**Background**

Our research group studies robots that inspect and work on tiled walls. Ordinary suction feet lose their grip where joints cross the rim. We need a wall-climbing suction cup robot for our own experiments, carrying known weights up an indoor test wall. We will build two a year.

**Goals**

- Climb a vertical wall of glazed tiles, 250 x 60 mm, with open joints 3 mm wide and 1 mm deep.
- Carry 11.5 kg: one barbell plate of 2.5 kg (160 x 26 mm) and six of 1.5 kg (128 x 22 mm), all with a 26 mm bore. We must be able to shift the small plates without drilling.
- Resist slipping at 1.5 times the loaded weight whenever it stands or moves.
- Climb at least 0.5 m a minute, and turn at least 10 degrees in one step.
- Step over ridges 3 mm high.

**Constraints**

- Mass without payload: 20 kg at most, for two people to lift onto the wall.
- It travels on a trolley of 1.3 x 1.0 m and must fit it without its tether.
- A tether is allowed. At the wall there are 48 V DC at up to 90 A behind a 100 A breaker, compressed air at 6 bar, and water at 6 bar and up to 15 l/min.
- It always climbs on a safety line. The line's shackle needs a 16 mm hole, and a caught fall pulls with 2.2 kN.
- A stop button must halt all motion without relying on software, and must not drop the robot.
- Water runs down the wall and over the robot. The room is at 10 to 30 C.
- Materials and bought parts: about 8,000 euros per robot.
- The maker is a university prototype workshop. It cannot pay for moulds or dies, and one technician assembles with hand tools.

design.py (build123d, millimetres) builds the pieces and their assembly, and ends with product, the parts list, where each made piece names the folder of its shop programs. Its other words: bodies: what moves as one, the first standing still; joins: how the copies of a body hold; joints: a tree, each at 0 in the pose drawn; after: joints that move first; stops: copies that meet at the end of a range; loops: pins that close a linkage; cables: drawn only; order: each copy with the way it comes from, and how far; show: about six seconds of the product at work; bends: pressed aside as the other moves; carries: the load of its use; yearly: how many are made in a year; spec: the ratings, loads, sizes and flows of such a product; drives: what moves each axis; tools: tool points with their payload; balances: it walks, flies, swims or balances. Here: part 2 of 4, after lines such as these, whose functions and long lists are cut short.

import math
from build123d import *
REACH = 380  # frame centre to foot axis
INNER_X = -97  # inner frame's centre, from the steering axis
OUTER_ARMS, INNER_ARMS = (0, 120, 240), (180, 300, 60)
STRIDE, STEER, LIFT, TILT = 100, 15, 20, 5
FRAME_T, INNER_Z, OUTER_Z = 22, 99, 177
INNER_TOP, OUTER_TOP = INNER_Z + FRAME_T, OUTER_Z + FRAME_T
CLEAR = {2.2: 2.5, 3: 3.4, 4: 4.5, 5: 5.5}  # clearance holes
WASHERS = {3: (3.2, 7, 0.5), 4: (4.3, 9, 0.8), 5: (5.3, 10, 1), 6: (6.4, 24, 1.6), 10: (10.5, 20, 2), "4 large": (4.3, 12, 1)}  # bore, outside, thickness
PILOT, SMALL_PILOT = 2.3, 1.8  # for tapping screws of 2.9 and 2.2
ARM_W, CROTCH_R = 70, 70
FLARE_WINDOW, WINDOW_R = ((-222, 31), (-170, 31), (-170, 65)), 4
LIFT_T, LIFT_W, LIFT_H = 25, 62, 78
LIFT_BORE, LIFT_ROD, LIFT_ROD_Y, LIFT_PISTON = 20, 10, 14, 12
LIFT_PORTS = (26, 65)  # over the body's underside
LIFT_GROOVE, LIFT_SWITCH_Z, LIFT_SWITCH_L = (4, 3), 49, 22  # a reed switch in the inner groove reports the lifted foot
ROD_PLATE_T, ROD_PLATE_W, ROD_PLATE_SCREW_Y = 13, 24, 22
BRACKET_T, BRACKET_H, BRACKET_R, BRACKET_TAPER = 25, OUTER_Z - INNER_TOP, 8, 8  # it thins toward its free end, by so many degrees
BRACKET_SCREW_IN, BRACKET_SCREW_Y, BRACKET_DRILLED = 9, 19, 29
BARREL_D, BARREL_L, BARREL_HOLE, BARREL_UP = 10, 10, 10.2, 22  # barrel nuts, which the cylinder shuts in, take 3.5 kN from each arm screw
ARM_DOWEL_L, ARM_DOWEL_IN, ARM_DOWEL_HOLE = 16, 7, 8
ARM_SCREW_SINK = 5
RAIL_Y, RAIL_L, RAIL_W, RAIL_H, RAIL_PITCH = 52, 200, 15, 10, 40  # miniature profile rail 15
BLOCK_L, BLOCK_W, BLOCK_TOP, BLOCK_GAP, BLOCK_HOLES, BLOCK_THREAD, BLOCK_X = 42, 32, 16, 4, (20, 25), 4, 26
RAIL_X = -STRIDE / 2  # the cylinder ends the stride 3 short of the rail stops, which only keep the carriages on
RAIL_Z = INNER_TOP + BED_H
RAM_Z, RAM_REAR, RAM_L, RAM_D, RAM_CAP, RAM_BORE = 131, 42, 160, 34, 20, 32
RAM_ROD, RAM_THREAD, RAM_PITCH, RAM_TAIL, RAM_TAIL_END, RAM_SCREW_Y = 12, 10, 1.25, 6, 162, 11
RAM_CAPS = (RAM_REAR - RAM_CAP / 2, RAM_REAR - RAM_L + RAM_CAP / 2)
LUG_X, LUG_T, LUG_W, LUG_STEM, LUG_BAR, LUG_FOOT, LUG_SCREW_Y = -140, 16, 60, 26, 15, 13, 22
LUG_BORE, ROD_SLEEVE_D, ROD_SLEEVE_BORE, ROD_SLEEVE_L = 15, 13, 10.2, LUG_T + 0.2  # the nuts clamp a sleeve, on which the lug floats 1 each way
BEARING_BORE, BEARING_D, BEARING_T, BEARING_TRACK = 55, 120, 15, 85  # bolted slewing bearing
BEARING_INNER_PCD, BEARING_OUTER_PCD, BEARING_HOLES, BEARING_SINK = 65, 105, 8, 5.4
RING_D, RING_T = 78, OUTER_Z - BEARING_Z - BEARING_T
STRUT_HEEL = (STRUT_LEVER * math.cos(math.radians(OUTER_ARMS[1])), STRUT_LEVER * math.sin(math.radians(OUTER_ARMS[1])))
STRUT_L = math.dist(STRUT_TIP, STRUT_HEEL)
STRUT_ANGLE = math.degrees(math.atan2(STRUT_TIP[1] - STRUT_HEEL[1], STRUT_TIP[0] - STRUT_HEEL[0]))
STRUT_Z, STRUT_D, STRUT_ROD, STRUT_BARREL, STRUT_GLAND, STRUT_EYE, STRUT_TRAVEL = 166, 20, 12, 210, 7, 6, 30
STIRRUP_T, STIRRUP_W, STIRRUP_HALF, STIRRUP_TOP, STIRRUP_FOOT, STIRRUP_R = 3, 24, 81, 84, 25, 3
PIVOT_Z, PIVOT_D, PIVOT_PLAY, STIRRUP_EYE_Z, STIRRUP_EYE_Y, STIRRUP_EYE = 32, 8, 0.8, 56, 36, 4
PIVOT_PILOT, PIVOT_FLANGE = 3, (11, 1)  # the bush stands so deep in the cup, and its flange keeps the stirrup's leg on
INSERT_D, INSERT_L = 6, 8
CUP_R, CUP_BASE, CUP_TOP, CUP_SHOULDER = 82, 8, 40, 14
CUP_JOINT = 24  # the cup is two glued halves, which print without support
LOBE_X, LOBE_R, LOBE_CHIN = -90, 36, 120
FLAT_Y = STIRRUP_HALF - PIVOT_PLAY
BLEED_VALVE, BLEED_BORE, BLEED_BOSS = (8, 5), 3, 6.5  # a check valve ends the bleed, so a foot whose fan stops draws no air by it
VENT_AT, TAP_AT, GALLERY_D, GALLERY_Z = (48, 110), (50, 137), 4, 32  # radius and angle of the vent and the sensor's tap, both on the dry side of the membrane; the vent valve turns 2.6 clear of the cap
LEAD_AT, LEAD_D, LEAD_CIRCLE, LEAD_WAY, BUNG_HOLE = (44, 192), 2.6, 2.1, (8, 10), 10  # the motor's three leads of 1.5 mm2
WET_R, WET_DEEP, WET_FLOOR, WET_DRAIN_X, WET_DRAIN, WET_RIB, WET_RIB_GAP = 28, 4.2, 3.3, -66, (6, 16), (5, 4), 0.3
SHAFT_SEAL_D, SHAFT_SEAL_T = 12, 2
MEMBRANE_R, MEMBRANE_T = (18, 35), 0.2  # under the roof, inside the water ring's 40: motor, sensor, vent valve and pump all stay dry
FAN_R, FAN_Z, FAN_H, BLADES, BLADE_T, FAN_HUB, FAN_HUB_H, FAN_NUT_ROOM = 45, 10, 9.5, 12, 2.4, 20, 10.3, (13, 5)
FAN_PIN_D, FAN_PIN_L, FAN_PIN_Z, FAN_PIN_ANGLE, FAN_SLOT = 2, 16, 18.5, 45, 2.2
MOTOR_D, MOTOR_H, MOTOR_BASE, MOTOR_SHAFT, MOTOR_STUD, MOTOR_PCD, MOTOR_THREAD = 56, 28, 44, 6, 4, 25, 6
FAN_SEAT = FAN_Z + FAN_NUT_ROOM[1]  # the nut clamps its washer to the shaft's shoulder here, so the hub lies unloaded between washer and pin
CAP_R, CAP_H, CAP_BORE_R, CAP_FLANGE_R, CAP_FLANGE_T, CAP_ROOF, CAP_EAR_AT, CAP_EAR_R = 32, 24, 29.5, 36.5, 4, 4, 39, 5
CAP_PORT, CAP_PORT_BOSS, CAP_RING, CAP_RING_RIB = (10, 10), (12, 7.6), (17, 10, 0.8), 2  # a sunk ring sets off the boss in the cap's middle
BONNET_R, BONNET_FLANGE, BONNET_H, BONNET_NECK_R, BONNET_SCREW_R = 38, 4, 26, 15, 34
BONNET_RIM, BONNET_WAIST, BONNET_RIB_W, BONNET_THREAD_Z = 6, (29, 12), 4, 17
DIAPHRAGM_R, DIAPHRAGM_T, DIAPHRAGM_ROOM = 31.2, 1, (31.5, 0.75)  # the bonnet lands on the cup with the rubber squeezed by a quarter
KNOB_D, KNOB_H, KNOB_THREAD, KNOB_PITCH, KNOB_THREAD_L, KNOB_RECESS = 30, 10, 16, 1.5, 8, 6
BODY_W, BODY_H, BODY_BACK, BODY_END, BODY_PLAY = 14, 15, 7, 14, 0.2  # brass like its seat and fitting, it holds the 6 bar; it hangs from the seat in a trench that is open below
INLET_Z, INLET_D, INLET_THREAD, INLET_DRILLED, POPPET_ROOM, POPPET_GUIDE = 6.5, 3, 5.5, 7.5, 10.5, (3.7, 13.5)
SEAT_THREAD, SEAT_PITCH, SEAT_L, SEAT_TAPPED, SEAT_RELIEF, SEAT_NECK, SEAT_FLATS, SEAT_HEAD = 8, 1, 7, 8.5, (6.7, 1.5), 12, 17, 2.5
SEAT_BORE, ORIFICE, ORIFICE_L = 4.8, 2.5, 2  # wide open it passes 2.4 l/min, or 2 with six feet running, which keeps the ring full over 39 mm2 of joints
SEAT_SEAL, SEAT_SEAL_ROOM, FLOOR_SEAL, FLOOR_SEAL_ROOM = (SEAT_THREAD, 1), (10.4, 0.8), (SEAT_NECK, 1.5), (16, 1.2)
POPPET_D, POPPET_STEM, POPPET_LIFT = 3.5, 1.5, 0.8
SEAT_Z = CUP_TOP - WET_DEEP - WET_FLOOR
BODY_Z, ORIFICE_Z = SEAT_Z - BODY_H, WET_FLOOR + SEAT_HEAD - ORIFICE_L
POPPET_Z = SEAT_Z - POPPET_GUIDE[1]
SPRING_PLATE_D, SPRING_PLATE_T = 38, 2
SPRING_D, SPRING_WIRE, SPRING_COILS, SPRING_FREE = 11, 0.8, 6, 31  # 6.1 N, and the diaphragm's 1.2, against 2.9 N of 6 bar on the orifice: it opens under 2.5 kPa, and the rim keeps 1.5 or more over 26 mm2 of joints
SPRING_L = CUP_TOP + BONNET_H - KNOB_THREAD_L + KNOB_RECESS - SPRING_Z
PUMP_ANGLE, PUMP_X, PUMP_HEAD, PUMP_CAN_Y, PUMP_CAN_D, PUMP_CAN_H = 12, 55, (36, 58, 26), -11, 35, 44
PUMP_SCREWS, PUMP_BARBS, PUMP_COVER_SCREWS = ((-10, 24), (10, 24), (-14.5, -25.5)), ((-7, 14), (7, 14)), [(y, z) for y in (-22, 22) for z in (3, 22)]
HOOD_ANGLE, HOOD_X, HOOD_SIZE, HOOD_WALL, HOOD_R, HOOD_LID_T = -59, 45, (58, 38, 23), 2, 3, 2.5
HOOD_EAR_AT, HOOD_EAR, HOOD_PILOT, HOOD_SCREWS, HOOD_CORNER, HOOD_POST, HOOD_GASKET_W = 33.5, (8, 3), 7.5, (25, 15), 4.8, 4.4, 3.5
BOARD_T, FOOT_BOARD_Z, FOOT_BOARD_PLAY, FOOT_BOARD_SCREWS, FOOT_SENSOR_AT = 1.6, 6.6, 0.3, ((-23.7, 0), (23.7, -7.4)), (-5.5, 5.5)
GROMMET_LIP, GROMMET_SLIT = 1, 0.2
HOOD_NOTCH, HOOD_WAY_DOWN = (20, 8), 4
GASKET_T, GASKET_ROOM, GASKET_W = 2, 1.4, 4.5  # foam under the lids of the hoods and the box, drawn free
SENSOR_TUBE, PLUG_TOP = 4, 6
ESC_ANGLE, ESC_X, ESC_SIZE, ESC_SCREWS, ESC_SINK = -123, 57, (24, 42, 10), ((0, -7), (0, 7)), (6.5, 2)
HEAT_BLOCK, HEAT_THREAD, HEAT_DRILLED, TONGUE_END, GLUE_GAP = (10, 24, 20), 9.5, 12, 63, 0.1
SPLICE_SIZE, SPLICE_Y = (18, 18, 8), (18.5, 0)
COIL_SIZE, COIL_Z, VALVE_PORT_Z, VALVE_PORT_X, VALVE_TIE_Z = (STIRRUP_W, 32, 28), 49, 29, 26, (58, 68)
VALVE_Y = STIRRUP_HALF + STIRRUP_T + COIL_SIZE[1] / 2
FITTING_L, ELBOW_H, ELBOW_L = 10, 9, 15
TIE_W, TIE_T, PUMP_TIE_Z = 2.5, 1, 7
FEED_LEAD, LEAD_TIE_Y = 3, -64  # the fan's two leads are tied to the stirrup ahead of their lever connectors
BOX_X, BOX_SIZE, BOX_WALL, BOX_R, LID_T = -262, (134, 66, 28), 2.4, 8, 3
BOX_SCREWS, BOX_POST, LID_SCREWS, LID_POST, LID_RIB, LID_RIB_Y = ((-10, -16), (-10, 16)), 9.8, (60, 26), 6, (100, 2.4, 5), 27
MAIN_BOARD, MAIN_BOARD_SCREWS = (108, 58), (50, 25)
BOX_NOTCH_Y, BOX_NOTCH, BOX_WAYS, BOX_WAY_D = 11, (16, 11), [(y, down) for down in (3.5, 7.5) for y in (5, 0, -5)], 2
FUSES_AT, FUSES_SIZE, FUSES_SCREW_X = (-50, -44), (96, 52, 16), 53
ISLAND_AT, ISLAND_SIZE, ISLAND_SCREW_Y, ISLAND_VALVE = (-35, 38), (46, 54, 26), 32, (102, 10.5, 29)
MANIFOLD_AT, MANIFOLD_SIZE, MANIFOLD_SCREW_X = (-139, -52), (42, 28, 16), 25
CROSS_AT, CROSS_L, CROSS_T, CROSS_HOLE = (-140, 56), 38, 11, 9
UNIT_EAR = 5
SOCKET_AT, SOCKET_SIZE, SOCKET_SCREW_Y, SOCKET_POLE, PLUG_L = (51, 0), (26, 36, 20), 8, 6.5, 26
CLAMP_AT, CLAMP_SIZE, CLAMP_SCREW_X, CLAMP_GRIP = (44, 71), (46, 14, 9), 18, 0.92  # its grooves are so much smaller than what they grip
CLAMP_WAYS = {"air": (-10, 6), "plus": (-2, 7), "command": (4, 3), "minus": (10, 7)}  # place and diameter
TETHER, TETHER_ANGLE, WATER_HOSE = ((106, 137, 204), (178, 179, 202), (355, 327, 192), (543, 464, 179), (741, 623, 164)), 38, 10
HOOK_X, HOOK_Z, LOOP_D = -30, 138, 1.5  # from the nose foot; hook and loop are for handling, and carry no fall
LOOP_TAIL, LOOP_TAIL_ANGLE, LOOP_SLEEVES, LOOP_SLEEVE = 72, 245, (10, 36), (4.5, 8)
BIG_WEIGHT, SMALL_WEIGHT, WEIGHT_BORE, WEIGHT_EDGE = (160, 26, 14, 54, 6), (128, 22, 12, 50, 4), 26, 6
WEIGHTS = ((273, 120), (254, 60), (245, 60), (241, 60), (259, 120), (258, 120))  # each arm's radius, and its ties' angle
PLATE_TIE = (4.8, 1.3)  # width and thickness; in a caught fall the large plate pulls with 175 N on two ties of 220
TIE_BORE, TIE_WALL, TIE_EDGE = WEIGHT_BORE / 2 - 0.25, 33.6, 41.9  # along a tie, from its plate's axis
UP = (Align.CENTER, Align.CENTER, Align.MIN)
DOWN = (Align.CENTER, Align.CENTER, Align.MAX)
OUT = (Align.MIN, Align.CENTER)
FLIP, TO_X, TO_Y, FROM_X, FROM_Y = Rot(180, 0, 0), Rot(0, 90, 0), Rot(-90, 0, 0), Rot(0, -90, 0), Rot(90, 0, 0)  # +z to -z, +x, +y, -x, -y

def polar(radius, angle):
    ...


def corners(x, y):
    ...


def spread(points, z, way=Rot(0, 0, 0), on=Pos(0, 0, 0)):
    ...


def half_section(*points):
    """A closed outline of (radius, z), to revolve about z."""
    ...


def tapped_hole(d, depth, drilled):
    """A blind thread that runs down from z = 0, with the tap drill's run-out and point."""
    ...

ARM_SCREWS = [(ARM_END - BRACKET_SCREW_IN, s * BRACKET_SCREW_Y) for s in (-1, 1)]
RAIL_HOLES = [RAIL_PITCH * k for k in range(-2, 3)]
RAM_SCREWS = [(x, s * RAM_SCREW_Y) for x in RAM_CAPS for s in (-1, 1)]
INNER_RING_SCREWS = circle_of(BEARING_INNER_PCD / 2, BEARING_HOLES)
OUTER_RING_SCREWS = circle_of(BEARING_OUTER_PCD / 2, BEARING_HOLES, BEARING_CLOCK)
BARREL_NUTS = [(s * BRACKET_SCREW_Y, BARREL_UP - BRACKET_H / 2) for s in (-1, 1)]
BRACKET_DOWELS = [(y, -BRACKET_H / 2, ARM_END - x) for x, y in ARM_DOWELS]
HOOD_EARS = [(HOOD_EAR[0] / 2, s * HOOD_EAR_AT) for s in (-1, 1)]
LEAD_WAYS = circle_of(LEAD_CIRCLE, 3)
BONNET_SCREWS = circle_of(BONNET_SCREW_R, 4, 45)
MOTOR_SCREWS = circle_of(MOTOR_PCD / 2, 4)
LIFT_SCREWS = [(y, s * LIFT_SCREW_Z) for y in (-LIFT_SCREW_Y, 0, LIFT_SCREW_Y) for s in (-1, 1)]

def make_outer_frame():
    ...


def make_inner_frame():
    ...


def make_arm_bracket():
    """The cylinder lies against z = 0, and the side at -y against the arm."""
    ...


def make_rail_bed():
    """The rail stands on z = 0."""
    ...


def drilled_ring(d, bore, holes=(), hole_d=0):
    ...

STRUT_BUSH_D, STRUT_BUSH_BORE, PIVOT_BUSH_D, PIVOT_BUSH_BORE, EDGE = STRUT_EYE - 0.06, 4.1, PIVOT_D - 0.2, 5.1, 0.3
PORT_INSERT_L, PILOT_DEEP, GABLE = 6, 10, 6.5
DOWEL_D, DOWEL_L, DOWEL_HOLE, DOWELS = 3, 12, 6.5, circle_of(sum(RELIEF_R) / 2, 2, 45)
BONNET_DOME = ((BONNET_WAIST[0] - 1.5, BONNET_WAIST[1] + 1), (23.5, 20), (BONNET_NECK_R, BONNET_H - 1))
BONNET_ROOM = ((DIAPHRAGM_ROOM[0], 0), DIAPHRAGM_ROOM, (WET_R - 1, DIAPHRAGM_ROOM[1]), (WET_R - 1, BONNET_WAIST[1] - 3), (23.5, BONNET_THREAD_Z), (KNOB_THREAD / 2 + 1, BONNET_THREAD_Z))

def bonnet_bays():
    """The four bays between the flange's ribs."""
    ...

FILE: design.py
def make_bonnet():
    with BuildPart() as bonnet:
        with BuildSketch(Plane.XZ):
            with BuildLine():
                Polyline(BONNET_DOME[2], (BONNET_NECK_R, BONNET_H), (KNOB_THREAD / 2, BONNET_H), (KNOB_THREAD / 2, BONNET_THREAD_Z + 1), *BONNET_ROOM[::-1], (BONNET_R, 0), (BONNET_R, BONNET_RIM), BONNET_WAIST, (BONNET_WAIST[0], BONNET_DOME[0][1]), BONNET_DOME[0])
                ThreePointArc(*BONNET_DOME)
            make_face()
        revolve(axis=Axis.Z)  # the neck is tapped M16 x 1.5
        extrude(Plane.XY.offset(BONNET_FLANGE) * bonnet_bays(), BONNET_H, mode=Mode.SUBTRACT)
        with Locations(*BONNET_SCREWS):
            Hole(CLEAR[3] / 2)
    return bonnet.part


KNOB_RELIEF, KNOB_RECESS_D, BREATHER = (13.6, 2.5), SPRING_D + 0.3, 2


def make_regulator_cap():
    r, t = KNOB_D / 2, KNOB_THREAD / 2
    with BuildPart() as cap:  # M16 x 1.5 below, with the spring's seat and a breather hole
        revolve(half_section((BREATHER / 2, KNOB_H), (r - 1, KNOB_H), (r, KNOB_H - 1), (r, 0), (KNOB_RELIEF[0] / 2, 0), (KNOB_RELIEF[0] / 2, -KNOB_RELIEF[1]), (t, -KNOB_RELIEF[1]), (t, 1 - KNOB_THREAD_L), (t - 1, -KNOB_THREAD_L),
                             (KNOB_RECESS_D / 2, -KNOB_THREAD_L), (KNOB_RECESS_D / 2, KNOB_RECESS - KNOB_THREAD_L), (BREATHER / 2, KNOB_RECESS - KNOB_THREAD_L)), Axis.Z)
    return cap.part


def body_outline():
    with BuildSketch() as outline:
        with Locations((-BODY_BACK, 0)):
            Rectangle(BODY_BACK + BODY_END, BODY_W, align=OUT)
    return outline.sketch


def make_regulator_body():
    """The poppet stands on the z axis, and the water comes in from +x."""
    with BuildPart() as body:
        extrude(body_outline(), BODY_H)
        with Locations((0, 0, BODY_H)):  # the O-ring's room, M8 x 1, the poppet's room and its guide
            for d, depth in (SEAT_SEAL_ROOM, (SEAT_THREAD, SEAT_TAPPED), (SEAT_THREAD - SEAT_PITCH, POPPET_ROOM), POPPET_GUIDE):
                Hole(d / 2, depth)
        with Locations(Pos(BODY_END, 0, INLET_Z) * TO_X):
            add(tapped_hole(5, INLET_THREAD, INLET_DRILLED), mode=Mode.SUBTRACT)
            Cylinder(INLET_D / 2, BODY_END, align=DOWN, mode=Mode.SUBTRACT)
    return body.part


def make_valve_seat():
    """M8 x 1 below. Its neck lands on the body at z = 0, and its hexagon on the wet room's floor; unscrewed, it frees poppet and body."""
    r, relief, neck = SEAT_THREAD / 2, SEAT_RELIEF[0] / 2, SEAT_NECK / 2
    with BuildPart() as seat:
        with BuildSketch(Plane.XY.offset(WET_FLOOR)):
            RegularPolygon(SEAT_FLATS / 2, 6, major_radius=False)
        extrude(amount=SEAT_HEAD)
        revolve(half_section((0, WET_FLOOR), (neck, WET_FLOOR), (neck, 0), (relief, 0), (relief, -SEAT_RELIEF[1]), (r, -SEAT_RELIEF[1]), (r, EDGE - SEAT_L), (r - EDGE, -SEAT_L), (0, -SEAT_L)), Axis.Z)
        with Locations(Pos(0, 0, -SEAT_L) * FLIP):
            CounterBoreHole(ORIFICE / 2, SEAT_BORE / 2, SEAT_L + ORIFICE_Z)
    return seat.part


POPPET_L, POPPET_CONE = CUP_TOP - POPPET_Z, (POPPET_D - POPPET_STEM) / 2
POPPET_RIM = SEAT_Z + ORIFICE_Z - POPPET_LIFT - (POPPET_D - ORIFICE) / 2 - POPPET_Z


def make_poppet():
    """Its cone of 90 degrees shuts on the orifice's edge."""
    r, stem = POPPET_D / 2, POPPET_STEM / 2
    with BuildPart() as poppet:
        revolve(half_section((0, 0), (r, 0), (r, POPPET_RIM), (stem, POPPET_RIM + POPPET_CONE), (stem, POPPET_L), (0, POPPET_L)), Axis.Z)
    return poppet.part


def diaphragm_outline():
    with BuildSketch() as outline:
        Circle(DIAPHRAGM_R)
    return outline.sketch


def make_diaphragm():
    with BuildPart() as diaphragm:
        extrude(diaphragm_outline(), DIAPHRAGM_T)
    return diaphragm.part


def make_spring_plate():
    with BuildPart() as plate:
        Cylinder(SPRING_PLATE_D / 2, SPRING_PLATE_T, align=UP)
        Cylinder(SPRING_D / 2 - SPRING_WIRE - 0.3, SPRING_PLATE_T + 3, align=UP)
    return plate.part


def make_regulator_spring():
    with BuildPart() as spring:
        Cylinder(SPRING_D / 2, SPRING_L, align=UP)
        Hole(SPRING_D / 2 - SPRING_WIRE)
    return spring.part


def gasket_outline(size, radius, width, screws, post):
    """A frame, with an eye round each post that the lid lands on."""
    with BuildSketch() as outline:
        Rectangle(*size[:2])
        Rectangle(size[0] - 2 * width, size[1] - 2 * width, mode=Mode.SUBTRACT)
        with Locations(*corners(*screws)):
            Circle(post)
            Circle(post / 2 + 0.1, mode=Mode.SUBTRACT)
        RectangleRounded(*size[:2], radius, mode=Mode.INTERSECT)
    return outline.sketch


def hood_gasket_outline():
    return gasket_outline(HOOD_SIZE, HOOD_R, HOOD_GASKET_W, HOOD_SCREWS, HOOD_POST)


def make_hood_gasket():
    with BuildPart() as gasket:
        extrude(hood_gasket_outline(), GASKET_T, dir=(0, 0, 1))
    return gasket.part


def hood_room(play=0):
    """Inside the walls and the four corner posts."""
    x, y = HOOD_SIZE[0] / 2 - HOOD_WALL, HOOD_SIZE[1] / 2 - HOOD_WALL
    with BuildSketch() as room:
        Rectangle(2 * (x - play), 2 * (y - play))
        with Locations(*corners(x, y)):
            RectangleRounded(2 * (HOOD_CORNER + play), 2 * (HOOD_CORNER + play), HOOD_WALL + play, mode=Mode.SUBTRACT)
    return room.sketch


def make_board_hood():
    """Its back is z = 0, and its side at -y stands on the cup."""
    length, width, height = HOOD_SIZE
    with BuildPart() as hood:
        with BuildSketch():
            RectangleRounded(length, width, HOOD_R)
        extrude(amount=height)
        with BuildSketch(Plane.XZ.offset(width / 2)) as ears:
            Rectangle(2 * HOOD_EAR_AT + HOOD_EAR[0], HOOD_EAR[0], align=(Align.CENTER, Align.MIN))
            fillet(ears.vertices().group_by(Axis.Y)[-1], HOOD_R)
            with Locations(*[(x, z) for z, x in HOOD_EARS]):
                Circle(CLEAR[3] / 2, mode=Mode.SUBTRACT)
        extrude(amount=-HOOD_EAR[1])
        extrude(Plane.XY.offset(HOOD_WALL) * hood_room(), height, mode=Mode.SUBTRACT)
        with Locations(*spread(FOOT_BOARD_SCREWS, FOOT_BOARD_Z)):
            Cylinder(HOOD_POST / 2 + 0.3, FOOT_BOARD_Z, align=DOWN)
            Hole(SMALL_PILOT / 2, FOOT_BOARD_Z - 1)
        with Locations(*spread(corners(*HOOD_SCREWS), height)):
            Cylinder(HOOD_POST / 2, GASKET_ROOM, align=UP)  # the lid lands on these
            Hole(SMALL_PILOT / 2, HOOD_PILOT)
        with Locations((0, 0, height)):  # for the grommets
            Box(length, *HOOD_NOTCH, align=DOWN, mode=Mode.SUBTRACT)
    return hood.part


def make_hood_lid():
    with BuildPart() as lid:
        with BuildSketch():
            RectangleRounded(*HOOD_SIZE[:2], HOOD_R)
        extrude(amount=HOOD_LID_T)
        chamfer(lid.edges().group_by(Axis.Z)[-1], 1)
        with Locations(*corners(*HOOD_SCREWS)):
            Hole(CLEAR[2.2] / 2)
        with Locations(FOOT_SENSOR_AT):  # the lid slides along the sensor's tube, which is tight in it
            Hole(SENSOR_TUBE / 2)
    return lid.part


def make_foot_board():
    with BuildPart() as board:
        extrude(hood_room(FOOT_BOARD_PLAY), BOARD_T, dir=(0, 0, 1))
        with Locations(*FOOT_BOARD_SCREWS):
            Hole(CLEAR[2.2] / 2)
    return board.part


def make_main_board():
    with BuildPart() as board:
        Box(*MAIN_BOARD, BOARD_T, align=UP)
        with Locations(*corners(*MAIN_BOARD_SCREWS)):
            Hole(3.2 / 2)
    return board.part


def make_control_box():
    """Its floor, at z = 0, lies against the nose arm."""
    length, width, height = BOX_SIZE
    with BuildPart() as box:
        with BuildSketch():
            RectangleRounded(length, width, BOX_R)
        extrude(amount=height)
        with BuildSketch(Plane.XY.offset(BOX_WALL)):
            RectangleRounded(length - 2 * BOX_WALL, width - 2 * BOX_WALL, BOX_R - BOX_WALL)
            with Locations(*corners(LID_SCREWS[0] + 1, LID_SCREWS[1] + 1)):
                Circle(5.5, mode=Mode.SUBTRACT)
        extrude(amount=height, mode=Mode.SUBTRACT)
        with Locations(*corners(*MAIN_BOARD_SCREWS)):
            Cylinder(3.5, BOX_POST, align=UP)
            with Locations((0, 0, BOX_POST)):
                Hole(PILOT / 2, BOX_POST - 1)
        with Locations(*[(x, y, height) for x, y in corners(*LID_SCREWS)]):
            Cylinder(LID_POST / 2, GASKET_ROOM, align=UP)  # the lid lands on these
            Hole(PILOT / 2, PILOT_DEEP)
        with Locations(*BOX_SCREWS):
            Hole(CLEAR[4] / 2)
        with Locations(*[(length / 2, s * BOX_NOTCH_Y, height) for s in (-1, 1)]):  # for the grommets
            Box(3 * BOX_WALL, *BOX_NOTCH, align=DOWN, mode=Mode.SUBTRACT)
    return box.part


def lid_gasket_outline():
    return gasket_outline(BOX_SIZE, BOX_R, GASKET_W, LID_SCREWS, LID_POST)


def make_lid_gasket():
    with BuildPart() as gasket:
        extrude(lid_gasket_outline(), GASKET_T, dir=(0, 0, 1))
    return gasket.part


def make_tether_clamp():
    """One of two like halves; its back is z = 0, and the grooves run along y."""
    length, width, height = CLAMP_SIZE
    with BuildPart() as clamp:
        with BuildSketch():
            RectangleRounded(length, width, WINDOW_R)
        extrude(amount=height)
        for x, d in CLAMP_WAYS.values():
            with Locations(Pos(x, 0, height) * TO_Y):
                Cylinder(CLAMP_GRIP * d / 2, width, mode=Mode.SUBTRACT)
        with GridLocations(2 * CLAMP_SCREW_X, 1, 2, 1):
            Hole(CLEAR[4] / 2)
    return clamp.part


def make_box_lid():
    length, width, _ = BOX_SIZE
    with BuildPart() as lid:
        with BuildSketch():
            RectangleRounded(length, width, BOX_R)
        extrude(amount=LID_T)
        chamfer(lid.edges().group_by(Axis.Z)[-1], 1.5)
        with GridLocations(1, 2 * LID_RIB_Y, 1, 2):  # ribs keep it flat on the gasket
            Box(*LID_RIB, align=DOWN)
        with Locations(*corners(*LID_SCREWS)):
            Hole(CLEAR[3] / 2)
    return lid.part


# ---- Bought units
def make_lift_body():
    with BuildPart() as body:
        Box(LIFT_T, LIFT_W, LIFT_H, align=UP)
        chamfer(body.edges().filter_by(Axis.Z), 1)
        with GridLocations(1, 2 * LIFT_ROD_Y, 1, 2):
            Cylinder(LIFT_ROD / 2 + 0.03, LIFT_H / 2, align=UP, mode=Mode.SUBTRACT)
            with Locations((0, 0, 34)):
                Cylinder(LIFT_BORE / 2, LIFT + LIFT_PISTON, align=UP, mode=Mode.SUBTRACT)
            with Locations((0, 0, LIFT_H)):  # sunk end caps
                Cylinder(LIFT_BORE / 2 + 1, 3, align=DOWN, mode=Mode.SUBTRACT)
                Cylinder(LIFT_BORE / 2 - 1, 4.5, align=DOWN, mode=Mode.SUBTRACT)  # inside their retaining rings
        with Locations(*[(s * LIFT_T / 2, 0) for s in (-1, 1)]):  # sensor grooves
            Box(2 * LIFT_GROOVE[0], LIFT_GROOVE[1], LIFT_H, align=UP, mode=Mode.SUBTRACT)
        with Locations(*[(s * 5, LIFT_W / 2) for s in (-1, 1)]):
            Box(2.5, 2, LIFT_H, align=UP, mode=Mode.SUBTRACT)
        with Locations(*[Pos(0, y, BRACKET_H / 2 + z) * TO_X for y, z in LIFT_SCREWS]):
            Cylinder(4 / 2, LIFT_T, mode=Mode.SUBTRACT)  # tapped M4
        with Locations(*[Pos(0, -LIFT_W / 2, z) * FROM_Y for z in LIFT_PORTS]):
            Cylinder(5 / 2, 5, align=DOWN, mode=Mode.SUBTRACT)  # M5 ports
    return body.part


def make_lift_switch():
    with BuildPart() as switch:
        Box(*LIFT_GROOVE, LIFT_SWITCH_L, align=UP)
    return switch.part


LIFT_ROD_OUT, LIFT_ROD_STUD = INNER_TOP - STIRRUP_TOP - ROD_PLATE_T, 10


def make_lift_rod():
    with BuildPart() as rod:
        Cylinder(LIFT_ROD / 2, LIFT_ROD_OUT + 34, align=UP)
        with Locations((0, 0, LIFT_ROD_OUT + 34)):
            Cylinder(LIFT_BORE / 2 - 0.03, LIFT_PISTON, align=UP)
        Cylinder(6 / 2, LIFT_ROD_STUD, align=DOWN)  # M6
    return rod.part


def make_rod_plate():
    with BuildPart() as plate:
        Box(ROD_PLATE_W, LIFT_W - 1, ROD_PLATE_T, align=UP)
        chamfer(plate.edges().filter_by(Axis.Z), 1.5)
        with Locations(*[(s * ROD_PLATE_W / 2, 0, ROD_PLATE_T / 2) for s in (-1, 1)]):  # a groove along each side
            Box(1.6, LIFT_W, 1.5, mode=Mode.SUBTRACT)
        with GridLocations(1, 2 * ROD_PLATE_SCREW_Y, 1, 2):
            Hole(4 / 2)  # tapped M4
        with GridLocations(1, 2 * LIFT_ROD_Y, 1, 2):
            Hole(6 / 2)  # tapped M6
    return plate.part


def make_fitting(tube):
    with BuildPart() as fitting:
        with BuildSketch():
            RegularPolygon(4, 6, major_radius=False)
        extrude(amount=3)
        with Locations((0, 0, 3)):
            Cylinder(tube / 2 + 2, FITTING_L - 3, align=UP)
        Cylinder(5 / 2, 4, align=DOWN)
        Hole(1.25)
        with Locations((0, 0, FITTING_L)):
            Hole(tube / 2, 6.5)
    return fitting.part


def make_collar(tube):
    r = tube / 2
    with BuildPart() as collar:
        revolve(half_section((r, 0), (r + 1.5, 0), (r + 1.5, 1.5), (r + 3, 1.5), (r + 3, 5), (r, 5)), Axis.Z)
    return collar.part


def make_elbow(tube):
    """Screws in along -z; the tube leaves along +x."""
    with BuildPart() as elbow:
        with BuildSketch():
            RegularPolygon(4, 6, major_radius=False)
        extrude(amount=3)
        Cylinder(3.9, ELBOW_H + 4, align=UP)
        Cylinder(5 / 2, 4, align=DOWN)
        with Locations(Pos(0, 0, ELBOW_H) * TO_X):
            Cylinder(tube / 2 + 2.1, ELBOW_L, align=UP)
            with Locations((0, 0, ELBOW_L)):
                Cylinder(tube / 2, ELBOW_L - 3, align=DOWN, mode=Mode.SUBTRACT)
            Cylinder(1.2, ELBOW_L, align=UP, mode=Mode.SUBTRACT)
        with Locations((0, 0, ELBOW_H + 2)):
            Hole(1.25)
        with Locations((0, 0, ELBOW_H + 2)):
            Cylinder(3.9, 3, align=UP)
    return elbow.part


def make_motor_stator():
    """Its base is z = 0."""
    bore, base, stack = MOTOR_SHAFT / 2 + 0.05, MOTOR_BASE / 2, MOTOR_D / 2 - 3
    with BuildPart() as stator:
        revolve(half_section((bore, 0), (base, 0), (base, 9), (stack, 9), (stack, MOTOR_H - 5), (bore, MOTOR_H - 5)), Axis.Z)
        with Locations(*MOTOR_SCREWS):
            Cylinder(3 / 2, MOTOR_THREAD, align=UP, mode=Mode.SUBTRACT)  # tapped M3
    return stator.part


def make_motor_rotor():
    """The shaft leaves through the base, and steps down to M4."""
    s, stud, r, end, shoulder = MOTOR_SHAFT / 2, MOTOR_STUD / 2, MOTOR_D / 2, FAN_Z - CUP_JOINT, FAN_SEAT - CUP_JOINT
    with BuildPart() as rotor:
        revolve(half_section((0, end), (stud, end), (stud, shoulder), (s, shoulder), (s, MOTOR_H - 4.9), (r - 2.5, MOTOR_H - 4.9), (r - 2.5, 9), (r, 9), (r, MOTOR_H - 2), (r - 2, MOTOR_H), (0, MOTOR_H)), Axis.Z)
        with Locations(Rot(0, 0, FAN_PIN_ANGLE) * Pos(0, 0, FAN_PIN_Z - CUP_JOINT) * TO_X):
            Cylinder(FAN_PIN_D / 2 + 0.02, MOTOR_D, mode=Mode.SUBTRACT)
    return rotor.part


def make_membrane():
    with BuildPart() as membrane:
        extrude(drilled_ring(2 * MEMBRANE_R[1], 2 * MEMBRANE_R[0]), -MEMBRANE_T)
    return membrane.part


def make_shaft_seal():
    """Its lip points down, to the water."""
    r, lip = SHAFT_SEAL_D / 2, MOTOR_SHAFT / 2
    with BuildPart() as seal:
        revolve(half_section((r, 0), (r, SHAFT_SEAL_T), (lip + 0.8, SHAFT_SEAL_T), (lip, 0.6), (lip + 0.6, 0.3), (lip + 1.3, 1.3), (r - 1, 1.3), (r - 1, 0)), Axis.Z)
    return seal.part


def make_bleed_valve():
    with BuildPart() as valve:
        extrude(drilled_ring(BLEED_VALVE[0], BLEED_BORE), BLEED_VALVE[1])
    return valve.part


def make_bung():
    """Drawn free: its hole in the cup squeezes the wall round the leads by a fifth."""
    r = BUNG_HOLE / 2
    with BuildPart() as bung:
        revolve(half_section((0, -5), (r - 0.4, -5), (r + 0.5, -3.5), (r + 0.5, 0), (r + 1.5, 0), (r + 1.5, 2), (0, 2)), Axis.Z)
        with Locations(*LEAD_WAYS):
            Hole(LEAD_D / 2)
    return bung.part


def make_pump_head():
    length, width, height = PUMP_HEAD
    with BuildPart() as head:
        with BuildSketch():
            RectangleRounded(length, width, 3)
        extrude(amount=height)
        with BuildSketch(Plane.XY.offset(height - 8)):  # seam of the valve plate
            RectangleRounded(length + 1, width + 1, 3)
            RectangleRounded(length - 1, width - 1, 2.5, mode=Mode.SUBTRACT)
        extrude(amount=0.8, mode=Mode.SUBTRACT)
        with Locations(*[(x, y, height) for x, y in PUMP_BARBS]):
            Cylinder(2.5, 8, align=UP)
            with Locations((0, 0, 8)):
                Hole(1.5, 10)
        with Locations(*PUMP_SCREWS):
            Hole(CLEAR[3] / 2)
        with Locations(*[Pos(length / 2, y, z) * TO_X for y, z in PUMP_COVER_SCREWS]):  # the heads of its cover's screws
            Cylinder(2, 1.2, align=UP)
            with Locations(Pos(0, 0, 1.2), Location((0, 0, 1.2), 90)):
                Box(2.4, 0.6, 0.7, align=DOWN, mode=Mode.SUBTRACT)
    return head.part

def make_pump_motor():
    r, h = PUMP_CAN_D / 2, PUMP_CAN_H
    with BuildPart() as motor:
        revolve(half_section((0, 0), (r, 0), (r, h - 0.6), (r - 0.6, h), (r - 1.5, h), (r - 1.5, h - 1), (6.5, h - 1), (6.5, h + 2), (5.5, h + 3), (1.6, h + 3), (1.6, h + 4), (0, h + 4)), Axis.Z)
        with Locations((0, 0, h)):
            with PolarLocations(11, 4, 45):  # vents in the end shield
                Box(3, 7, 4, align=DOWN, mode=Mode.SUBTRACT)
        with Locations((0, 0, h - 1)):
            with PolarLocations(12, 2):  # solder tags
                Box(0.8, 3, 5, align=UP)
        with Locations((0, 0, h - 14)):
            with PolarLocations(r, 2, 20):  # vents in the can
                Box(5, 13, 3.5, mode=Mode.SUBTRACT)
    return motor.part


def make_valve_body():
    """z = 0 is the coil's seat; the water runs along x."""
    port = VALVE_PORT_Z - COIL_Z
    with BuildPart() as body:
        with BuildSketch():
            RectangleRounded(30, 30, 4)
        extrude(amount=-5)
        Cylinder(11, 5 - port, align=DOWN)
        with GridLocations(27, 21, 2, 2):  # screw heads
            Cylinder(1.4, 1.5, align=UP)
        with Locations(Pos(0, 0, port) * TO_X):
            Cylinder(7.5, 2 * VALVE_PORT_X)
        with Locations((-11, 11.5), (11, 11.5)):  # mounting posts
            Cylinder(3.4, 9 - port, align=DOWN)
        with Locations(Pos(0, 0, port) * TO_X):
            Hole(3)
    return body.part


def make_valve_coil():
    length, width, height = COIL_SIZE
    with BuildPart() as coil:
        Box(length, width, height, align=UP)
        with Locations(*[(s * length / 2, 0, height / 2) for s in (-1, 1)]):  # the winding inside its yoke
            Box(3, width - 4, height - 4, mode=Mode.SUBTRACT)
        with Locations((0, 0, height)):
            Cylinder(7, 1, align=UP)
        with Locations(*[(-length / 2 + 1.5, s * 4, height - 5) for s in (-1, 1)]):  # tabs
            Box(7, 4.8, 0.8, align=(Align.MAX, Align.CENTER, Align.CENTER))
    return coil.part


def make_vent_valve():
    with BuildPart() as valve:
        Box(12, 13, 20, align=UP)
        Cylinder(5 / 2, 4, align=DOWN)  # M5
        with Locations((0, 0, 20)):
            Cylinder(2, 3, align=UP)
        Hole(0.8)
    return valve.part


def make_speed_controller():
    length, width, height = ESC_SIZE
    with BuildPart() as controller:
        Box(length, width, height, align=UP)
        fillet(controller.edges().filter_by(Axis.Y).group_by(Axis.Z)[-1], 2)
        with Locations((0, 0, height)):
            with Locations(*[(s * x, 0) for x in (5, 8.5) for s in (-1, 1)]):  # ribs
                Box(1.6, width - 14, 2, align=DOWN, mode=Mode.SUBTRACT)
            with Locations(*ESC_SCREWS):
                CounterBoreHole(CLEAR[3] / 2, ESC_SINK[0] / 2, ESC_SINK[1])
    return controller.part


SPLICE_HOLES = (-5.6, 0, 5.6)


def make_splice():
    """Three-way lever connector; the wires go in at -x."""
    length, width, height = SPLICE_SIZE
    with BuildPart() as splice:
        Box(length, width, height - 2, align=UP)
        with Locations(*[(-1, y, height - 2) for y in SPLICE_HOLES]):
            Box(length - 4, 4.6, 2, align=UP)
        with Locations(*[Pos(-length / 2, y, 3) * FROM_X for y in SPLICE_HOLES]):
            Cylinder(2, 11, align=DOWN, mode=Mode.SUBTRACT)
    return splice.part


def make_rail():
    with BuildPart() as rail:
        Box(RAIL_L, RAIL_W, RAIL_H, align=UP)
        with Locations(*[(0, s * RAIL_W / 2, RAIL_H - 3) for s in (-1, 1)]):  # ball tracks
            Box(RAIL_L, 2.4, 2.4, mode=Mode.SUBTRACT)
        with Locations(*[(x, 0, RAIL_H) for x in RAIL_HOLES]):
            CounterBoreHole(3.5 / 2, 6 / 2, 4.5)
    return rail.part


def make_rail_carriage():
    with BuildPart() as block:
        with Locations((0, 0, BLOCK_TOP)):
            Box(27, BLOCK_W, BLOCK_TOP - BLOCK_GAP, align=DOWN)
            with Locations((0, 0, -0.5)):  # end caps
                Box(BLOCK_L, BLOCK_W - 1, BLOCK_TOP - BLOCK_GAP - 0.5, align=DOWN)
            with GridLocations(*BLOCK_HOLES, 2, 2):
                Hole(3 / 2, BLOCK_THREAD)  # tapped M3
        Box(BLOCK_L, RAIL_W + 0.06, RAIL_H + 0.03, align=UP, mode=Mode.SUBTRACT)
        with Locations(*[(0, s * (RAIL_W / 2 + 0.03), RAIL_H - 3) for s in (-1, 1)]):  # rows of balls
            Box(BLOCK_L, 2.3, 2.34)
    return block.part


def make_ram_body():
    """Stride cylinder, placed along x as it lies in the frame."""
    with BuildPart() as body:
        with Locations(Pos(RAM_REAR, 0, 0) * TO_X):
            Cylinder(RAM_D / 2 - 0.2, RAM_L, align=DOWN)
        with Locations(*[(x, 0) for x in RAM_CAPS]):
            Box(RAM_CAP, RAM_D, RAM_D)
        with Locations(Pos(RAM_REAR - RAM_CAP, 0, 0) * TO_X):
            Cylinder(RAM_BORE / 2, RAM_L - 2 * RAM_CAP, align=DOWN, mode=Mode.SUBTRACT)
            Cylinder(RAM_ROD / 2 + 0.03, RAM_L, align=DOWN, mode=Mode.SUBTRACT)
            Cylinder(RAM_TAIL / 2 + 0.03, RAM_CAP, align=UP, mode=Mode.SUBTRACT)
        with Locations(*[(x, y, -RAM_D / 2) for x, y in RAM_SCREWS]):
            Cylinder(5 / 2, 12, align=UP, mode=Mode.SUBTRACT)  # tapped M5
        with Locations(*[Pos(x, RAM_D / 2, 0) * TO_Y for x in RAM_CAPS]):
            Cylinder(5 / 2, 5, align=DOWN, mode=Mode.SUBTRACT)  # M5 ports
    return body.part


RAM_SHOULDER, RAM_TIP = RAM_REAR - RAM_L - 3, LUG_X - LUG_T / 2 - 9


def make_ram_rod():
    rear = RAM_REAR - RAM_CAP
    front = rear - (RAM_L - 2 * RAM_CAP - STRIDE)
    steps = ((RAM_THREAD / 2, RAM_TIP, RAM_SHOULDER), (RAM_ROD / 2, RAM_SHOULDER, front), (RAM_BORE / 2 - 0.03, front, rear), (RAM_TAIL / 2, rear, RAM_TAIL_END))
    with BuildPart() as rod:
        with BuildSketch():
            Polygon((RAM_TAIL_END, 0), *[p for r, a, b in steps[::-1] for p in ((b, r), (a, r))], (RAM_TIP, 0), align=None)
        revolve(axis=Axis.X)
    return rod.part


def make_rod_sleeve():
    with BuildPart() as sleeve:
        extrude(drilled_ring(ROD_SLEEVE_D, ROD_SLEEVE_BORE), ROD_SLEEVE_L)
    return sleeve.part


def make_bearing_outer():
    p, c = BEARING_TRACK / 2 + 0.05, BEARING_T / 2
    with BuildPart() as ring:
        revolve(half_section((p, 0), (BEARING_D / 2 - 0.7, 0), (BEARING_D / 2, 0.7), (BEARING_D / 2, BEARING_T - 0.7), (BEARING_D / 2 - 0.7, BEARING_T), (p, BEARING_T), (p, c + 4), (p + 4, c), (p, c - 4)), Axis.Z)
        with Locations(*[(x, y, BEARING_T) for x, y in OUTER_RING_SCREWS]):
            CounterBoreHole(CLEAR[5] / 2, 9.5 / 2, BEARING_SINK)
    return ring.part


def make_bearing_inner():
    p, c = BEARING_TRACK / 2, BEARING_T / 2
    with BuildPart() as ring:
        revolve(half_section((BEARING_BORE / 2, 0), (p, 0), (p, c - 4), (p + 4, c), (p, c + 4), (p, BEARING_T), (BEARING_BORE / 2, BEARING_T)), Axis.Z)
        with Locations(*INNER_RING_SCREWS):
            Hole(5 / 2)  # tapped M5
    return ring.part


def make_strut_barrel():
    """From the rear eye along +x."""
    with BuildPart() as barrel:
        with Locations(Pos(9, 0, 0) * TO_X):
            Cylinder(STRUT_D / 2, STRUT_BARREL - 9, align=UP)
        with BuildSketch():
            Circle(STRUT_ROD / 2)
            Rectangle(10, STRUT_ROD, align=OUT)
        extrude(amount=STRUT_ROD / 2, both=True)
        Hole(STRUT_EYE / 2)
        with Locations(Pos(STRUT_BARREL, 0, 0) * TO_X):
            Cylinder(16 / 2, STRUT_GLAND + 1, align=DOWN, mode=Mode.SUBTRACT)  # tapped M16 x 1
            Cylinder(STRUT_ROD / 2 + 0.03, 130, align=DOWN, mode=Mode.SUBTRACT)
    return barrel.part


def make_strut_gland():
    with BuildPart() as gland:
        Cylinder(STRUT_D / 2 + 0.4, STRUT_GLAND, align=UP)
        Cylinder(16 / 2, STRUT_GLAND, align=DOWN)  # M16 x 1
        Hole(STRUT_ROD / 2 + 0.03)
    return gland.part


def make_strut_rod():
    """From its eye along -x."""
    with BuildPart() as rod:
        with Locations(Pos(7, 0, 0) * TO_X):
            Cylinder(STRUT_ROD / 2, 7 + STRUT_L - STRUT_BARREL + 130 - STRUT_TRAVEL, align=DOWN)
        Hole(STRUT_EYE / 2)
    return rod.part


def push_in_port(tube):
    """A unit's tube socket with its collar, standing on z = 0."""
    with BuildPart() as port:
        extrude(drilled_ring(tube + 6, tube), PORT_H)
    return port.part


PORT_H = 6
FUSE_WAYS, FUSE_SOCKET_Y, FUSE_COVER, FUSE_STUD = [10 * k - 40 for k in range(7)], 20, (74, 26, 15), (38, 13)


def make_fuse_block():
    length, width, height = FUSES_SIZE
    with BuildPart() as block:
        Box(2 * (FUSES_SCREW_X + UNIT_EAR), 14, UNIT_EAR, align=UP)
        Box(length, width, height, align=UP)
        with Locations((FUSE_WAYS[3], 0, height)):  # the fuses' cover
            Box(*FUSE_COVER, align=UP)
        with Locations(*[(x, s * FUSE_SOCKET_Y, height) for x in FUSE_WAYS for s in (-1, 1)]):  # sealed contacts
            add(push_in_port(FEED_LEAD))
        with Locations(*[Pos(x, width / 2, height / 2) * TO_Y for x in FUSE_WAYS[1:]]):  # two-pole contacts for the foot boards
            add(push_in_port(2.5))
        with Locations(*[(FUSE_STUD[0], s * FUSE_STUD[1], height) for s in (-1, 1)]):  # M6 studs and their lugs, under boots
            Cylinder(8, 14, align=UP)
            Box(16, 11, 11, align=(*OUT, Align.MIN))
        with GridLocations(2 * FUSES_SCREW_X, 1, 2, 1):
            Hole(CLEAR[4] / 2)
    return block.part


ISLAND_PITCH, ISLAND_ROWS = 14, (6.5, 19.5)
STRIDE_OUTLETS, LIFT_OUTLETS = ([(-ISLAND_SIZE[0] / 2, y, z) for y in valves for z in ISLAND_ROWS] for valves in ((ISLAND_PITCH,), (-ISLAND_PITCH, 0)))
ISLAND_INLET = (ISLAND_SIZE[0] / 2, 0, ISLAND_SIZE[2] / 2)


def make_valve_island():
    """One valve for each tripod and one for the stride, on a sub-base."""
    with BuildPart() as island:
        Box(ISLAND_SIZE[0], 2 * (ISLAND_SCREW_Y + UNIT_EAR), UNIT_EAR, align=UP)
        Box(*ISLAND_SIZE, align=UP)
        with Locations((0, 0, ISLAND_SIZE[2])):
            with GridLocations(1, ISLAND_PITCH, 1, 3):
                Box(*ISLAND_VALVE, align=UP)
            with Locations((0, 0, ISLAND_VALVE[2])):
                with GridLocations(ISLAND_SIZE[0] + 6, 1, 2, 1):  # a coil is set off at each end
                    Box(2, ISLAND_SIZE[1], 8, mode=Mode.SUBTRACT)
        for ports, way, tube in ((LIFT_OUTLETS, FROM_X, 4), (STRIDE_OUTLETS, FROM_X, 6), ([ISLAND_INLET], TO_X, 6)):
            with Locations(*[Pos(*port) * way for port in ports]):
                add(push_in_port(tube))
        with Locations(*[Pos(*ISLAND_INLET) * Pos(0, s * ISLAND_PITCH) * TO_X for s in (-1, 1)]):  # exhaust restrictors
            Cylinder(5.5, 10, align=UP)
        with GridLocations(1, 2 * ISLAND_SCREW_Y, 1, 2):
            Hole(CLEAR[4] / 2)
    return island.part


def make_cross():
    with BuildPart() as cross:
        with BuildSketch():
            RectangleRounded(2 * CROSS_HOLE + 8, 2 * CROSS_HOLE + 8, 4)
            with GridLocations(2 * CROSS_HOLE, 2 * CROSS_HOLE, 2, 2):
                Circle(CLEAR[4] / 2, mode=Mode.SUBTRACT)
        extrude(amount=CROSS_T / 2, both=True)
        with Locations(*[Rot(0, 0, 90 * k) * Pos(CROSS_L / 2 - PORT_H, 0) * TO_X for k in range(4)]):
            add(push_in_port(4))
    return cross.part


MANIFOLD_PORTS, MANIFOLD_INLET = [(x, y) for x in (-14, 0, 14) for y in (-7, 7)], (0, -MANIFOLD_SIZE[1] / 2, MANIFOLD_SIZE[2] / 2)


def make_manifold():
    with BuildPart() as manifold:
        Box(2 * (MANIFOLD_SCREW_X + UNIT_EAR), 14, UNIT_EAR, align=UP)
        Box(*MANIFOLD_SIZE, align=UP)
        with Locations(*[(x, y, MANIFOLD_SIZE[2]) for x, y in MANIFOLD_PORTS]):
            add(push_in_port(6))
        with Locations(Pos(*MANIFOLD_INLET) * FROM_Y):
            add(push_in_port(WATER_HOSE))
        with GridLocations(2 * MANIFOLD_SCREW_X, 1, 2, 1):
            Hole(CLEAR[4] / 2)
    return manifold.part


def make_tether_socket():
    with BuildPart() as socket:
        Box(*SOCKET_SIZE, align=UP)
        with Locations((0, SOCKET_SIZE[1] / 2, SOCKET_SIZE[2] / 2)):
            Box(SOCKET_SIZE[0] - 4, 12, SOCKET_SIZE[2] - 4, mode=Mode.SUBTRACT)
        with GridLocations(1, 2 * SOCKET_SCREW_Y, 1, 2):
            Hole(CLEAR[4] / 2)
    return socket.part


def make_tether_plug():
    """From the socket's mouth along +y."""
    with BuildPart() as plug:
        Box(SOCKET_SIZE[0] - 1, PLUG_L, SOCKET_SIZE[2] - 1, align=(Align.CENTER, Align.MIN, Align.CENTER))
        chamfer(plug.edges().group_by(Axis.Y)[-1], 2)
        Box(SOCKET_SIZE[0] - 4, 12, SOCKET_SIZE[2] - 4)
    return plug.part


def make_grommet(notch, wall, ways, way_d):
    """It slides down into a notch of a wall about x = 0, whose rim is z = 0; a lip stands on each side, and a slit leads down to each way."""
    with BuildPart() as grommet:
        Box(wall, *notch, align=DOWN)
        with GridLocations(wall + GROMMET_LIP, 1, 2, 1):
            Box(GROMMET_LIP, notch[0] + 2 * GROMMET_LIP, notch[1] + GROMMET_LIP, align=DOWN)
        with BuildSketch(Plane.YZ):
            for y, down in ways:
                with Locations((y, -down)):
                    Circle(way_d / 2)
                    Rectangle(GROMMET_SLIT, down, align=(Align.CENTER, Align.MIN))
        extrude(amount=wall + GROMMET_LIP, both=True, mode=Mode.SUBTRACT)
    return grommet.part


def make_snap_hook():
    """DIN 5299 C, 40 x 4; it lies in the xz plane, its narrow end round the origin."""
    with BuildPart() as hook:
        with BuildLine(Plane.XZ):
            narrow, wide = CenterArc((0, 0), 5, 97.5, 165), CenterArc((23, 0), 8, -97.5, 195)
            Line(narrow @ 1, wide @ 0)
            Line(wide @ 1, narrow @ 0)
        with BuildSketch(Plane((-5, 0, 0), z_dir=(0, 0, 1))):
            Circle(2)
        sweep()
    return hook.part


def make_wire_loop():
    """Round the nose bracket and its cylinder, and through the snap hook; its ends run out through two sleeves."""
    r, side = LOOP_D / 2, ARM_W / 2
    thick = BRACKET_T - (HOOK_Z - INNER_TOP) * math.tan(math.radians(BRACKET_TAPER))
    front, back, body = LIFT_T / 2 + r + 0.2, -LIFT_T / 2 - thick - r - 0.2, LIFT_W / 2 + r + 0.2
    path = [(front, -body), (front, body), (HOOK_X + 5, side + 4 + r + 0.3), (HOOK_X + 1.5, side + 4 + r + 0.3), (HOOK_X - 2, side + r + 0.2), (back, side + r + 0.2), (back, -side - r - 0.2), (-LIFT_T / 2, -side - r - 0.2)]
    with BuildPart() as loop:
        with BuildLine() as line:
            FilletPolyline(*path, radius=r + 0.2, close=True)
        with BuildSketch(Plane(line.wire() @ 0, z_dir=line.wire() % 0)):
            Circle(r)
        sweep()
        with Locations(Location((back + LOOP_D, -side - r - 0.4), LOOP_TAIL_ANGLE) * TO_X):
            Cylinder(r - 0.1, LOOP_TAIL, align=UP)
            with Locations(*[(0, 0, out) for out in LOOP_SLEEVES]):
                Cylinder(LOOP_SLEEVE[0] / 2, LOOP_SLEEVE[1])
    return loop.part


def make_weight(sizes):
    d, t, rim, hub, recess = sizes
    lower = [(WEIGHT_BORE / 2, 0), (hub / 2 - 1, 0), (hub / 2 + 1, recess), (d / 2 - rim - 3, recess), (d / 2 - rim, 0), (d / 2, 0)]
    with BuildPart() as weight:
        with BuildSketch(Plane.XZ) as section:
            Polygon(*lower, *[(r, t - z) for r, z in lower[::-1]], align=None)
            fillet(section.vertices().group_by(Axis.X)[-1], WEIGHT_EDGE)
        revolve(axis=Axis.Z)
    return weight.part


def make_tie(loop, tail, round_corners=0, width=TIE_W, thick=TIE_T):
    """A cable tie drawn tight round the loop, which runs anticlockwise in the xy plane; its head and tail are on the last side."""
    start, end = Vector(loop[-1]), Vector(loop[0])
    with BuildPart() as tie:
        with BuildSketch() as inside:
            Polygon(*loop, align=None)
            if round_corners:
                fillet(inside.vertices().group_by(Axis.X)[-1], round_corners)
            hole = inside.sketch
            offset(amount=thick)
            with Locations(Location((start + end) / 2, math.degrees(math.atan2((end - start).Y, (end - start).X)) - 90)):
                Rectangle(4.5, 5, align=OUT)
                Rectangle(4.5 + tail, thick, align=OUT)
            add(hole, mode=Mode.SUBTRACT)
        extrude(amount=width / 2, both=True)
    return tie.part


def make_weight_tie(sizes, below, tail, head_side=0):
    """Through the plate's bore, by the points below round what carries it, and over its rim."""
    r, t, bore, edge, under = sizes[0] / 2, sizes[1], TIE_BORE, below[-1][0], -below[-1][1]
    dx, dy = r - WEIGHT_EDGE - edge, WEIGHT_EDGE + under
    slope = math.tan(math.atan2(dy, dx) - math.asin(WEIGHT_EDGE / math.hypot(dx, dy)))
    loop = [(r, (r - edge) * slope - under), (r, t), (bore, t), *below]
    return make_tie(loop[head_side:] + loop[:head_side], tail, WEIGHT_EDGE, *PLATE_TIE)


def make_can_tie():
    """Round the pump's can; its tail runs down the pump's head to the tie there."""
    with BuildPart() as tie:
        extrude(drilled_ring(PUMP_CAN_D + 2 * TIE_T, PUMP_CAN_D), TIE_W)
        with Locations((PUMP_CAN_D / 2 + TIE_T / 2, 0, 0)):
            Box(4, 5, TIE_W + 1, align=(*OUT, Align.MIN))
        with Locations((PUMP_HEAD[0] / 2 + TIE_T, 0, 0)):
            Box(TIE_T, TIE_W, PUMP_HEAD[2] - PUMP_TIE_Z - TIE_W / 2, align=DOWN)
    return tie.part


def make_box_tie(length, width, tail):
    return make_tie(corners(length / 2, width / 2)[2:] + corners(length / 2, width / 2)[1::-1], tail)


def make_lead_tie():
    """Round the stirrup's back, and over the two leads that lie on it."""
    half = STIRRUP_W / 2
    return make_tie([(-half, -STIRRUP_T), (half, -STIRRUP_T), (half, 0), (FEED_LEAD * 0.7, FEED_LEAD), (-FEED_LEAD * 0.7, FEED_LEAD), (-half, 0)], 1)


# ---- Standard fasteners
def make_screw(standard, d, length):
    head, high, key = {"ISO4762": {3: (5.5, 3, 2.5), 4: (7, 4, 3), 5: (8.5, 5, 4)}, "ISO7380": {3: (5.7, 1.65, 2), 4: (7.6, 2.2, 2.5), 5: (9.5, 2.75, 3)}, "ISO10642": {3: (6.72, 1.86, 2), 5: (11.2, 3.1, 3)}}[standard][d]
    r, top = head / 2, 0 if standard == "ISO10642" else high
    crown = {"ISO4762": [(d / 2, 0), (r, 0), (r, 0.9 * high), (r - 0.1 * high, high)], "ISO7380": [(d / 2, 0), (r, 0), (r, 0.15 * high), (0.8 * r, 0.65 * high), (0.45 * r, high)], "ISO10642": [(d / 2, -high), (r, 0)]}[standard]
    with BuildPart() as screw:
        revolve(half_section((0, -length), (0.38 * d, -length), (d / 2, 0.12 * d - length), *crown, (0, top)), Axis.Z)
        with BuildSketch(Plane.XY.offset(top)):
            RegularPolygon(key / 2, 6, major_radius=False)
        extrude(amount=-0.6 * high, mode=Mode.SUBTRACT)
    return screw.part


def make_tapping_screw(d, length):
    r, head, high = d / 2, *{2.2: (2.1, 1.8), 2.9: (2.75, 2.4)}[d]
    with BuildPart() as screw:
        revolve(half_section((0, -length), (0.1 * d, -length), (r, 0.8 * d - length), (r, 0), (head, 0), (head, 0.58 * high), (0.65 * head, high), (0, high)), Axis.Z)
        with BuildSketch(Plane.XY.offset(high)):
            Rectangle(d, d / 4)
            Rectangle(d / 4, d)
        extrude(amount=-0.55 * high, mode=Mode.SUBTRACT)
    return screw.part


def make_barrel_nut():
    """Its slotted end is z = 0, and the thread runs along x."""
    with BuildPart() as nut:
        Cylinder(BARREL_D / 2, BARREL_L, align=DOWN)
        chamfer(nut.edges().filter_by(GeomType.CIRCLE), 0.5)
        with Locations(Pos(0, 0, -BARREL_L / 2) * TO_X):
            Cylinder(5 / 2, 2 * BARREL_D, mode=Mode.SUBTRACT)  # tapped M5
        Box(2 * BARREL_D, 1.5, 3, mode=Mode.SUBTRACT)
    return nut.part


def make_nut(d, flats, high):
    with BuildPart() as nut:
        with BuildSketch():
            RegularPolygon(flats / 2, 6, major_radius=False)
            Circle(d / 2, mode=Mode.SUBTRACT)
        extrude(amount=high)
    return nut.part


def make_washer(d):
    bore, outside, thickness = WASHERS[d]
    with BuildPart() as washer:
        Cylinder(outside / 2, thickness, align=UP)
        Hole(bore / 2)
    return washer.part


def make_insert(length):
    with BuildPart() as insert:
        Cylinder(INSERT_D / 2, length, align=DOWN)
        Hole(5 / 2)
    return insert.part


def make_dowel(d, length):
    with BuildPart() as dowel:
        Cylinder(d / 2, length, align=UP)
    return dowel.part


def make_o_ring(bore, cord):
    with BuildPart() as ring:
        Torus((bore + cord) / 2, cord / 2)
    return ring.part


# ---- Places. Legs 1 to 3 are on the outer frame (tail first), 4 to 6 on the inner one (nose first).
ARMS = [Pos(x, 0, 0) * Rot(0, 0, angle) for x, angles in ((0, OUTER_ARMS), (INNER_X, INNER_ARMS)) for angle in angles]
FEET = [arm * Pos(REACH, 0, 0) for arm in ARMS]
PUMP = Rot(0, 0, PUMP_ANGLE) * Pos(PUMP_X, 0, CUP_TOP)
CAP = Rot(0, 0, PUMP_ANGLE) * Pos(0, 0, CUP_TOP)
HOOD = Rot(0, 0, HOOD_ANGLE) * Pos(HOOD_X, 0, CUP_TOP)
TRAY = HOOD * Plane((0, 0, HOOD_SIZE[1] / 2), (0, 1, 0), (1, 0, 0)).location
HOOD_LID = TRAY * Pos(0, 0, HOOD_SIZE[2] + GASKET_ROOM)
HOOD_ROOF = HOOD * Pos(HOOD_SIZE[2] / 2, 0, HOOD_SIZE[1])
BLOCK = Rot(0, 0, ESC_ANGLE) * Pos(ESC_X, 0, CUP_JOINT)
ESC = BLOCK * Pos(0, 0, HEAT_BLOCK[2])
VENT = Rot(0, 0, VENT_AT[1]) * Pos(VENT_AT[0], 0, CUP_TOP)
SUCTION = CAP * Pos(*CAP_PORT, CAP_H) * Rot(0, 0, 33)
SENSING = Pos(*polar(*TAP_AT), CUP_TOP) * Rot(0, 0, 235)
LEAD = Rot(0, 0, LEAD_AT[1]) * Pos(LEAD_AT[0], 0, CUP_TOP)
INLET = Pos(LOBE_X, BODY_END, BODY_Z + INLET_Z) * TO_Y
LIFT_SWITCH = Pos((LIFT_GROOVE[0] - LIFT_T) / 2, 0, INNER_TOP + LIFT_SWITCH_Z)
LOBE = Pos(LOBE_X, 0, 0)
VALVE = Pos(0, VALVE_Y, COIL_Z)
PIVOTS = [Pos(0, s * (FLAT_Y - PIVOT_PILOT), PIVOT_Z) * way for s, way in ((1, TO_Y), (-1, FROM_Y))]
SLEEVE_ENDS = [Pos(LUG_X - LUG_T / 2 + x, 0, RAM_Z) * way for x, way in ((ROD_SLEEVE_L, TO_X), (0, FROM_X))]
CROSSES = [Pos(*CROSS_AT, INNER_Z - (k + 0.5) * CROSS_T) for k in range(4)]  # up and down, for each tripod
SOCKET = Pos(*SOCKET_AT, INNER_Z - SOCKET_SIZE[2])
BUNDLE = [Plane(p, (*polar(1, TETHER_ANGLE + 90), 0), (*polar(1, TETHER_ANGLE), 0)).location for p in TETHER]
PORTS = [Pos(0, -LIFT_W / 2, INNER_TOP + z) * FROM_Y for z in LIFT_PORTS]
BRACKETS = [foot * Plane((-LIFT_T / 2, 0, INNER_TOP + BRACKET_H / 2), (0, 1 if k < 3 else -1, 0), (-1, 0, 0)).location for k, foot in enumerate(FEET)]
STRUT = Pos(*STRUT_HEEL, STRUT_Z) * Rot(0, 0, STRUT_ANGLE)
BOX = Pos(BOX_X, 0, INNER_Z) * FLIP
ON_ARMS = [arm * Pos(r, 0, OUTER_TOP if k < 3 else INNER_TOP) for k, (arm, (r, _)) in enumerate(zip(ARMS, WEIGHTS))]
PLATE_TIES = [p * Rot(0, 0, s * a) * FROM_Y for p, (_, a) in zip(ON_ARMS, WEIGHTS) for s in (-1, 1)]
ON_HUB = Pos(0, 0, OUTER_TOP + RING_T)
HOOK = FEET[3] * Pos(HOOK_X, ARM_W / 2 + 2, HOOK_Z) * Rot(0, 0, 180)
STROKE_NUT_X, NUT_H, WASHER_T = RAM_REAR + STRIDE, 5.2, {d: sizes[2] for d, sizes in WASHERS.items()}


def on_feet(piece, *places):
    return [foot * place * piece for foot in FEET for place in places]


def copies(piece, places):
    return [place * piece for place in places]


ARM_SEATS = [p for arm in ARMS[:3] for p in spread(ARM_SCREWS, OUTER_TOP - ARM_SCREW_SINK, on=arm)] + [p for arm in ARMS[3:] for p in spread(ARM_SCREWS, INNER_Z + ARM_SCREW_SINK, FLIP, arm)]
RAM_SEATS = spread(RAM_SCREWS, INNER_Z, FLIP)

if __name__ == "__main__":
    elbow = make_elbow(6)
    tapping = {length: make_tapping_screw(2.9, length) for length in (9.5, 13, 35)}
    assembly = Compound(children=[
        Pos(0, 0, INNER_Z) * make_inner_frame(),  # Inner frame-1
        Pos(0, 0, OUTER_Z) * make_outer_frame(),  # Outer frame-1
        *copies(make_arm_bracket(), BRACKETS),  # Arm bracket
        *copies(make_barrel_nut(), [p * Rot(0, 0, 90) for bracket in BRACKETS for p in spread(BARREL_NUTS, BRACKET_SCREW_IN - BARREL_L / 2, FLIP, bracket)]),  # Barrel nut
        *copies(make_dowel(DOWEL_D, ARM_DOWEL_L), [bracket * Pos(*p) * Pos(0, ARM_DOWEL_IN) * FROM_Y for bracket in BRACKETS for p in BRACKET_DOWELS]),  # Arm dowel
        *copies(make_washer(5), ARM_SEATS + RAM_SEATS),  # Frame washer
        *copies(make_screw("ISO4762", 5, 45), [p * Pos(0, 0, WASHER_T[5]) for p in ARM_SEATS]),  # Arm screw
        *copies(make_rail_bed(), spread([(RAIL_X, -RAIL_Y), (RAIL_X, RAIL_Y)], RAIL_Z)),  # Rail bed
        *copies(make_rail(), spread([(RAIL_X, -RAIL_Y), (RAIL_X, RAIL_Y)], RAIL_Z)),  # Rail
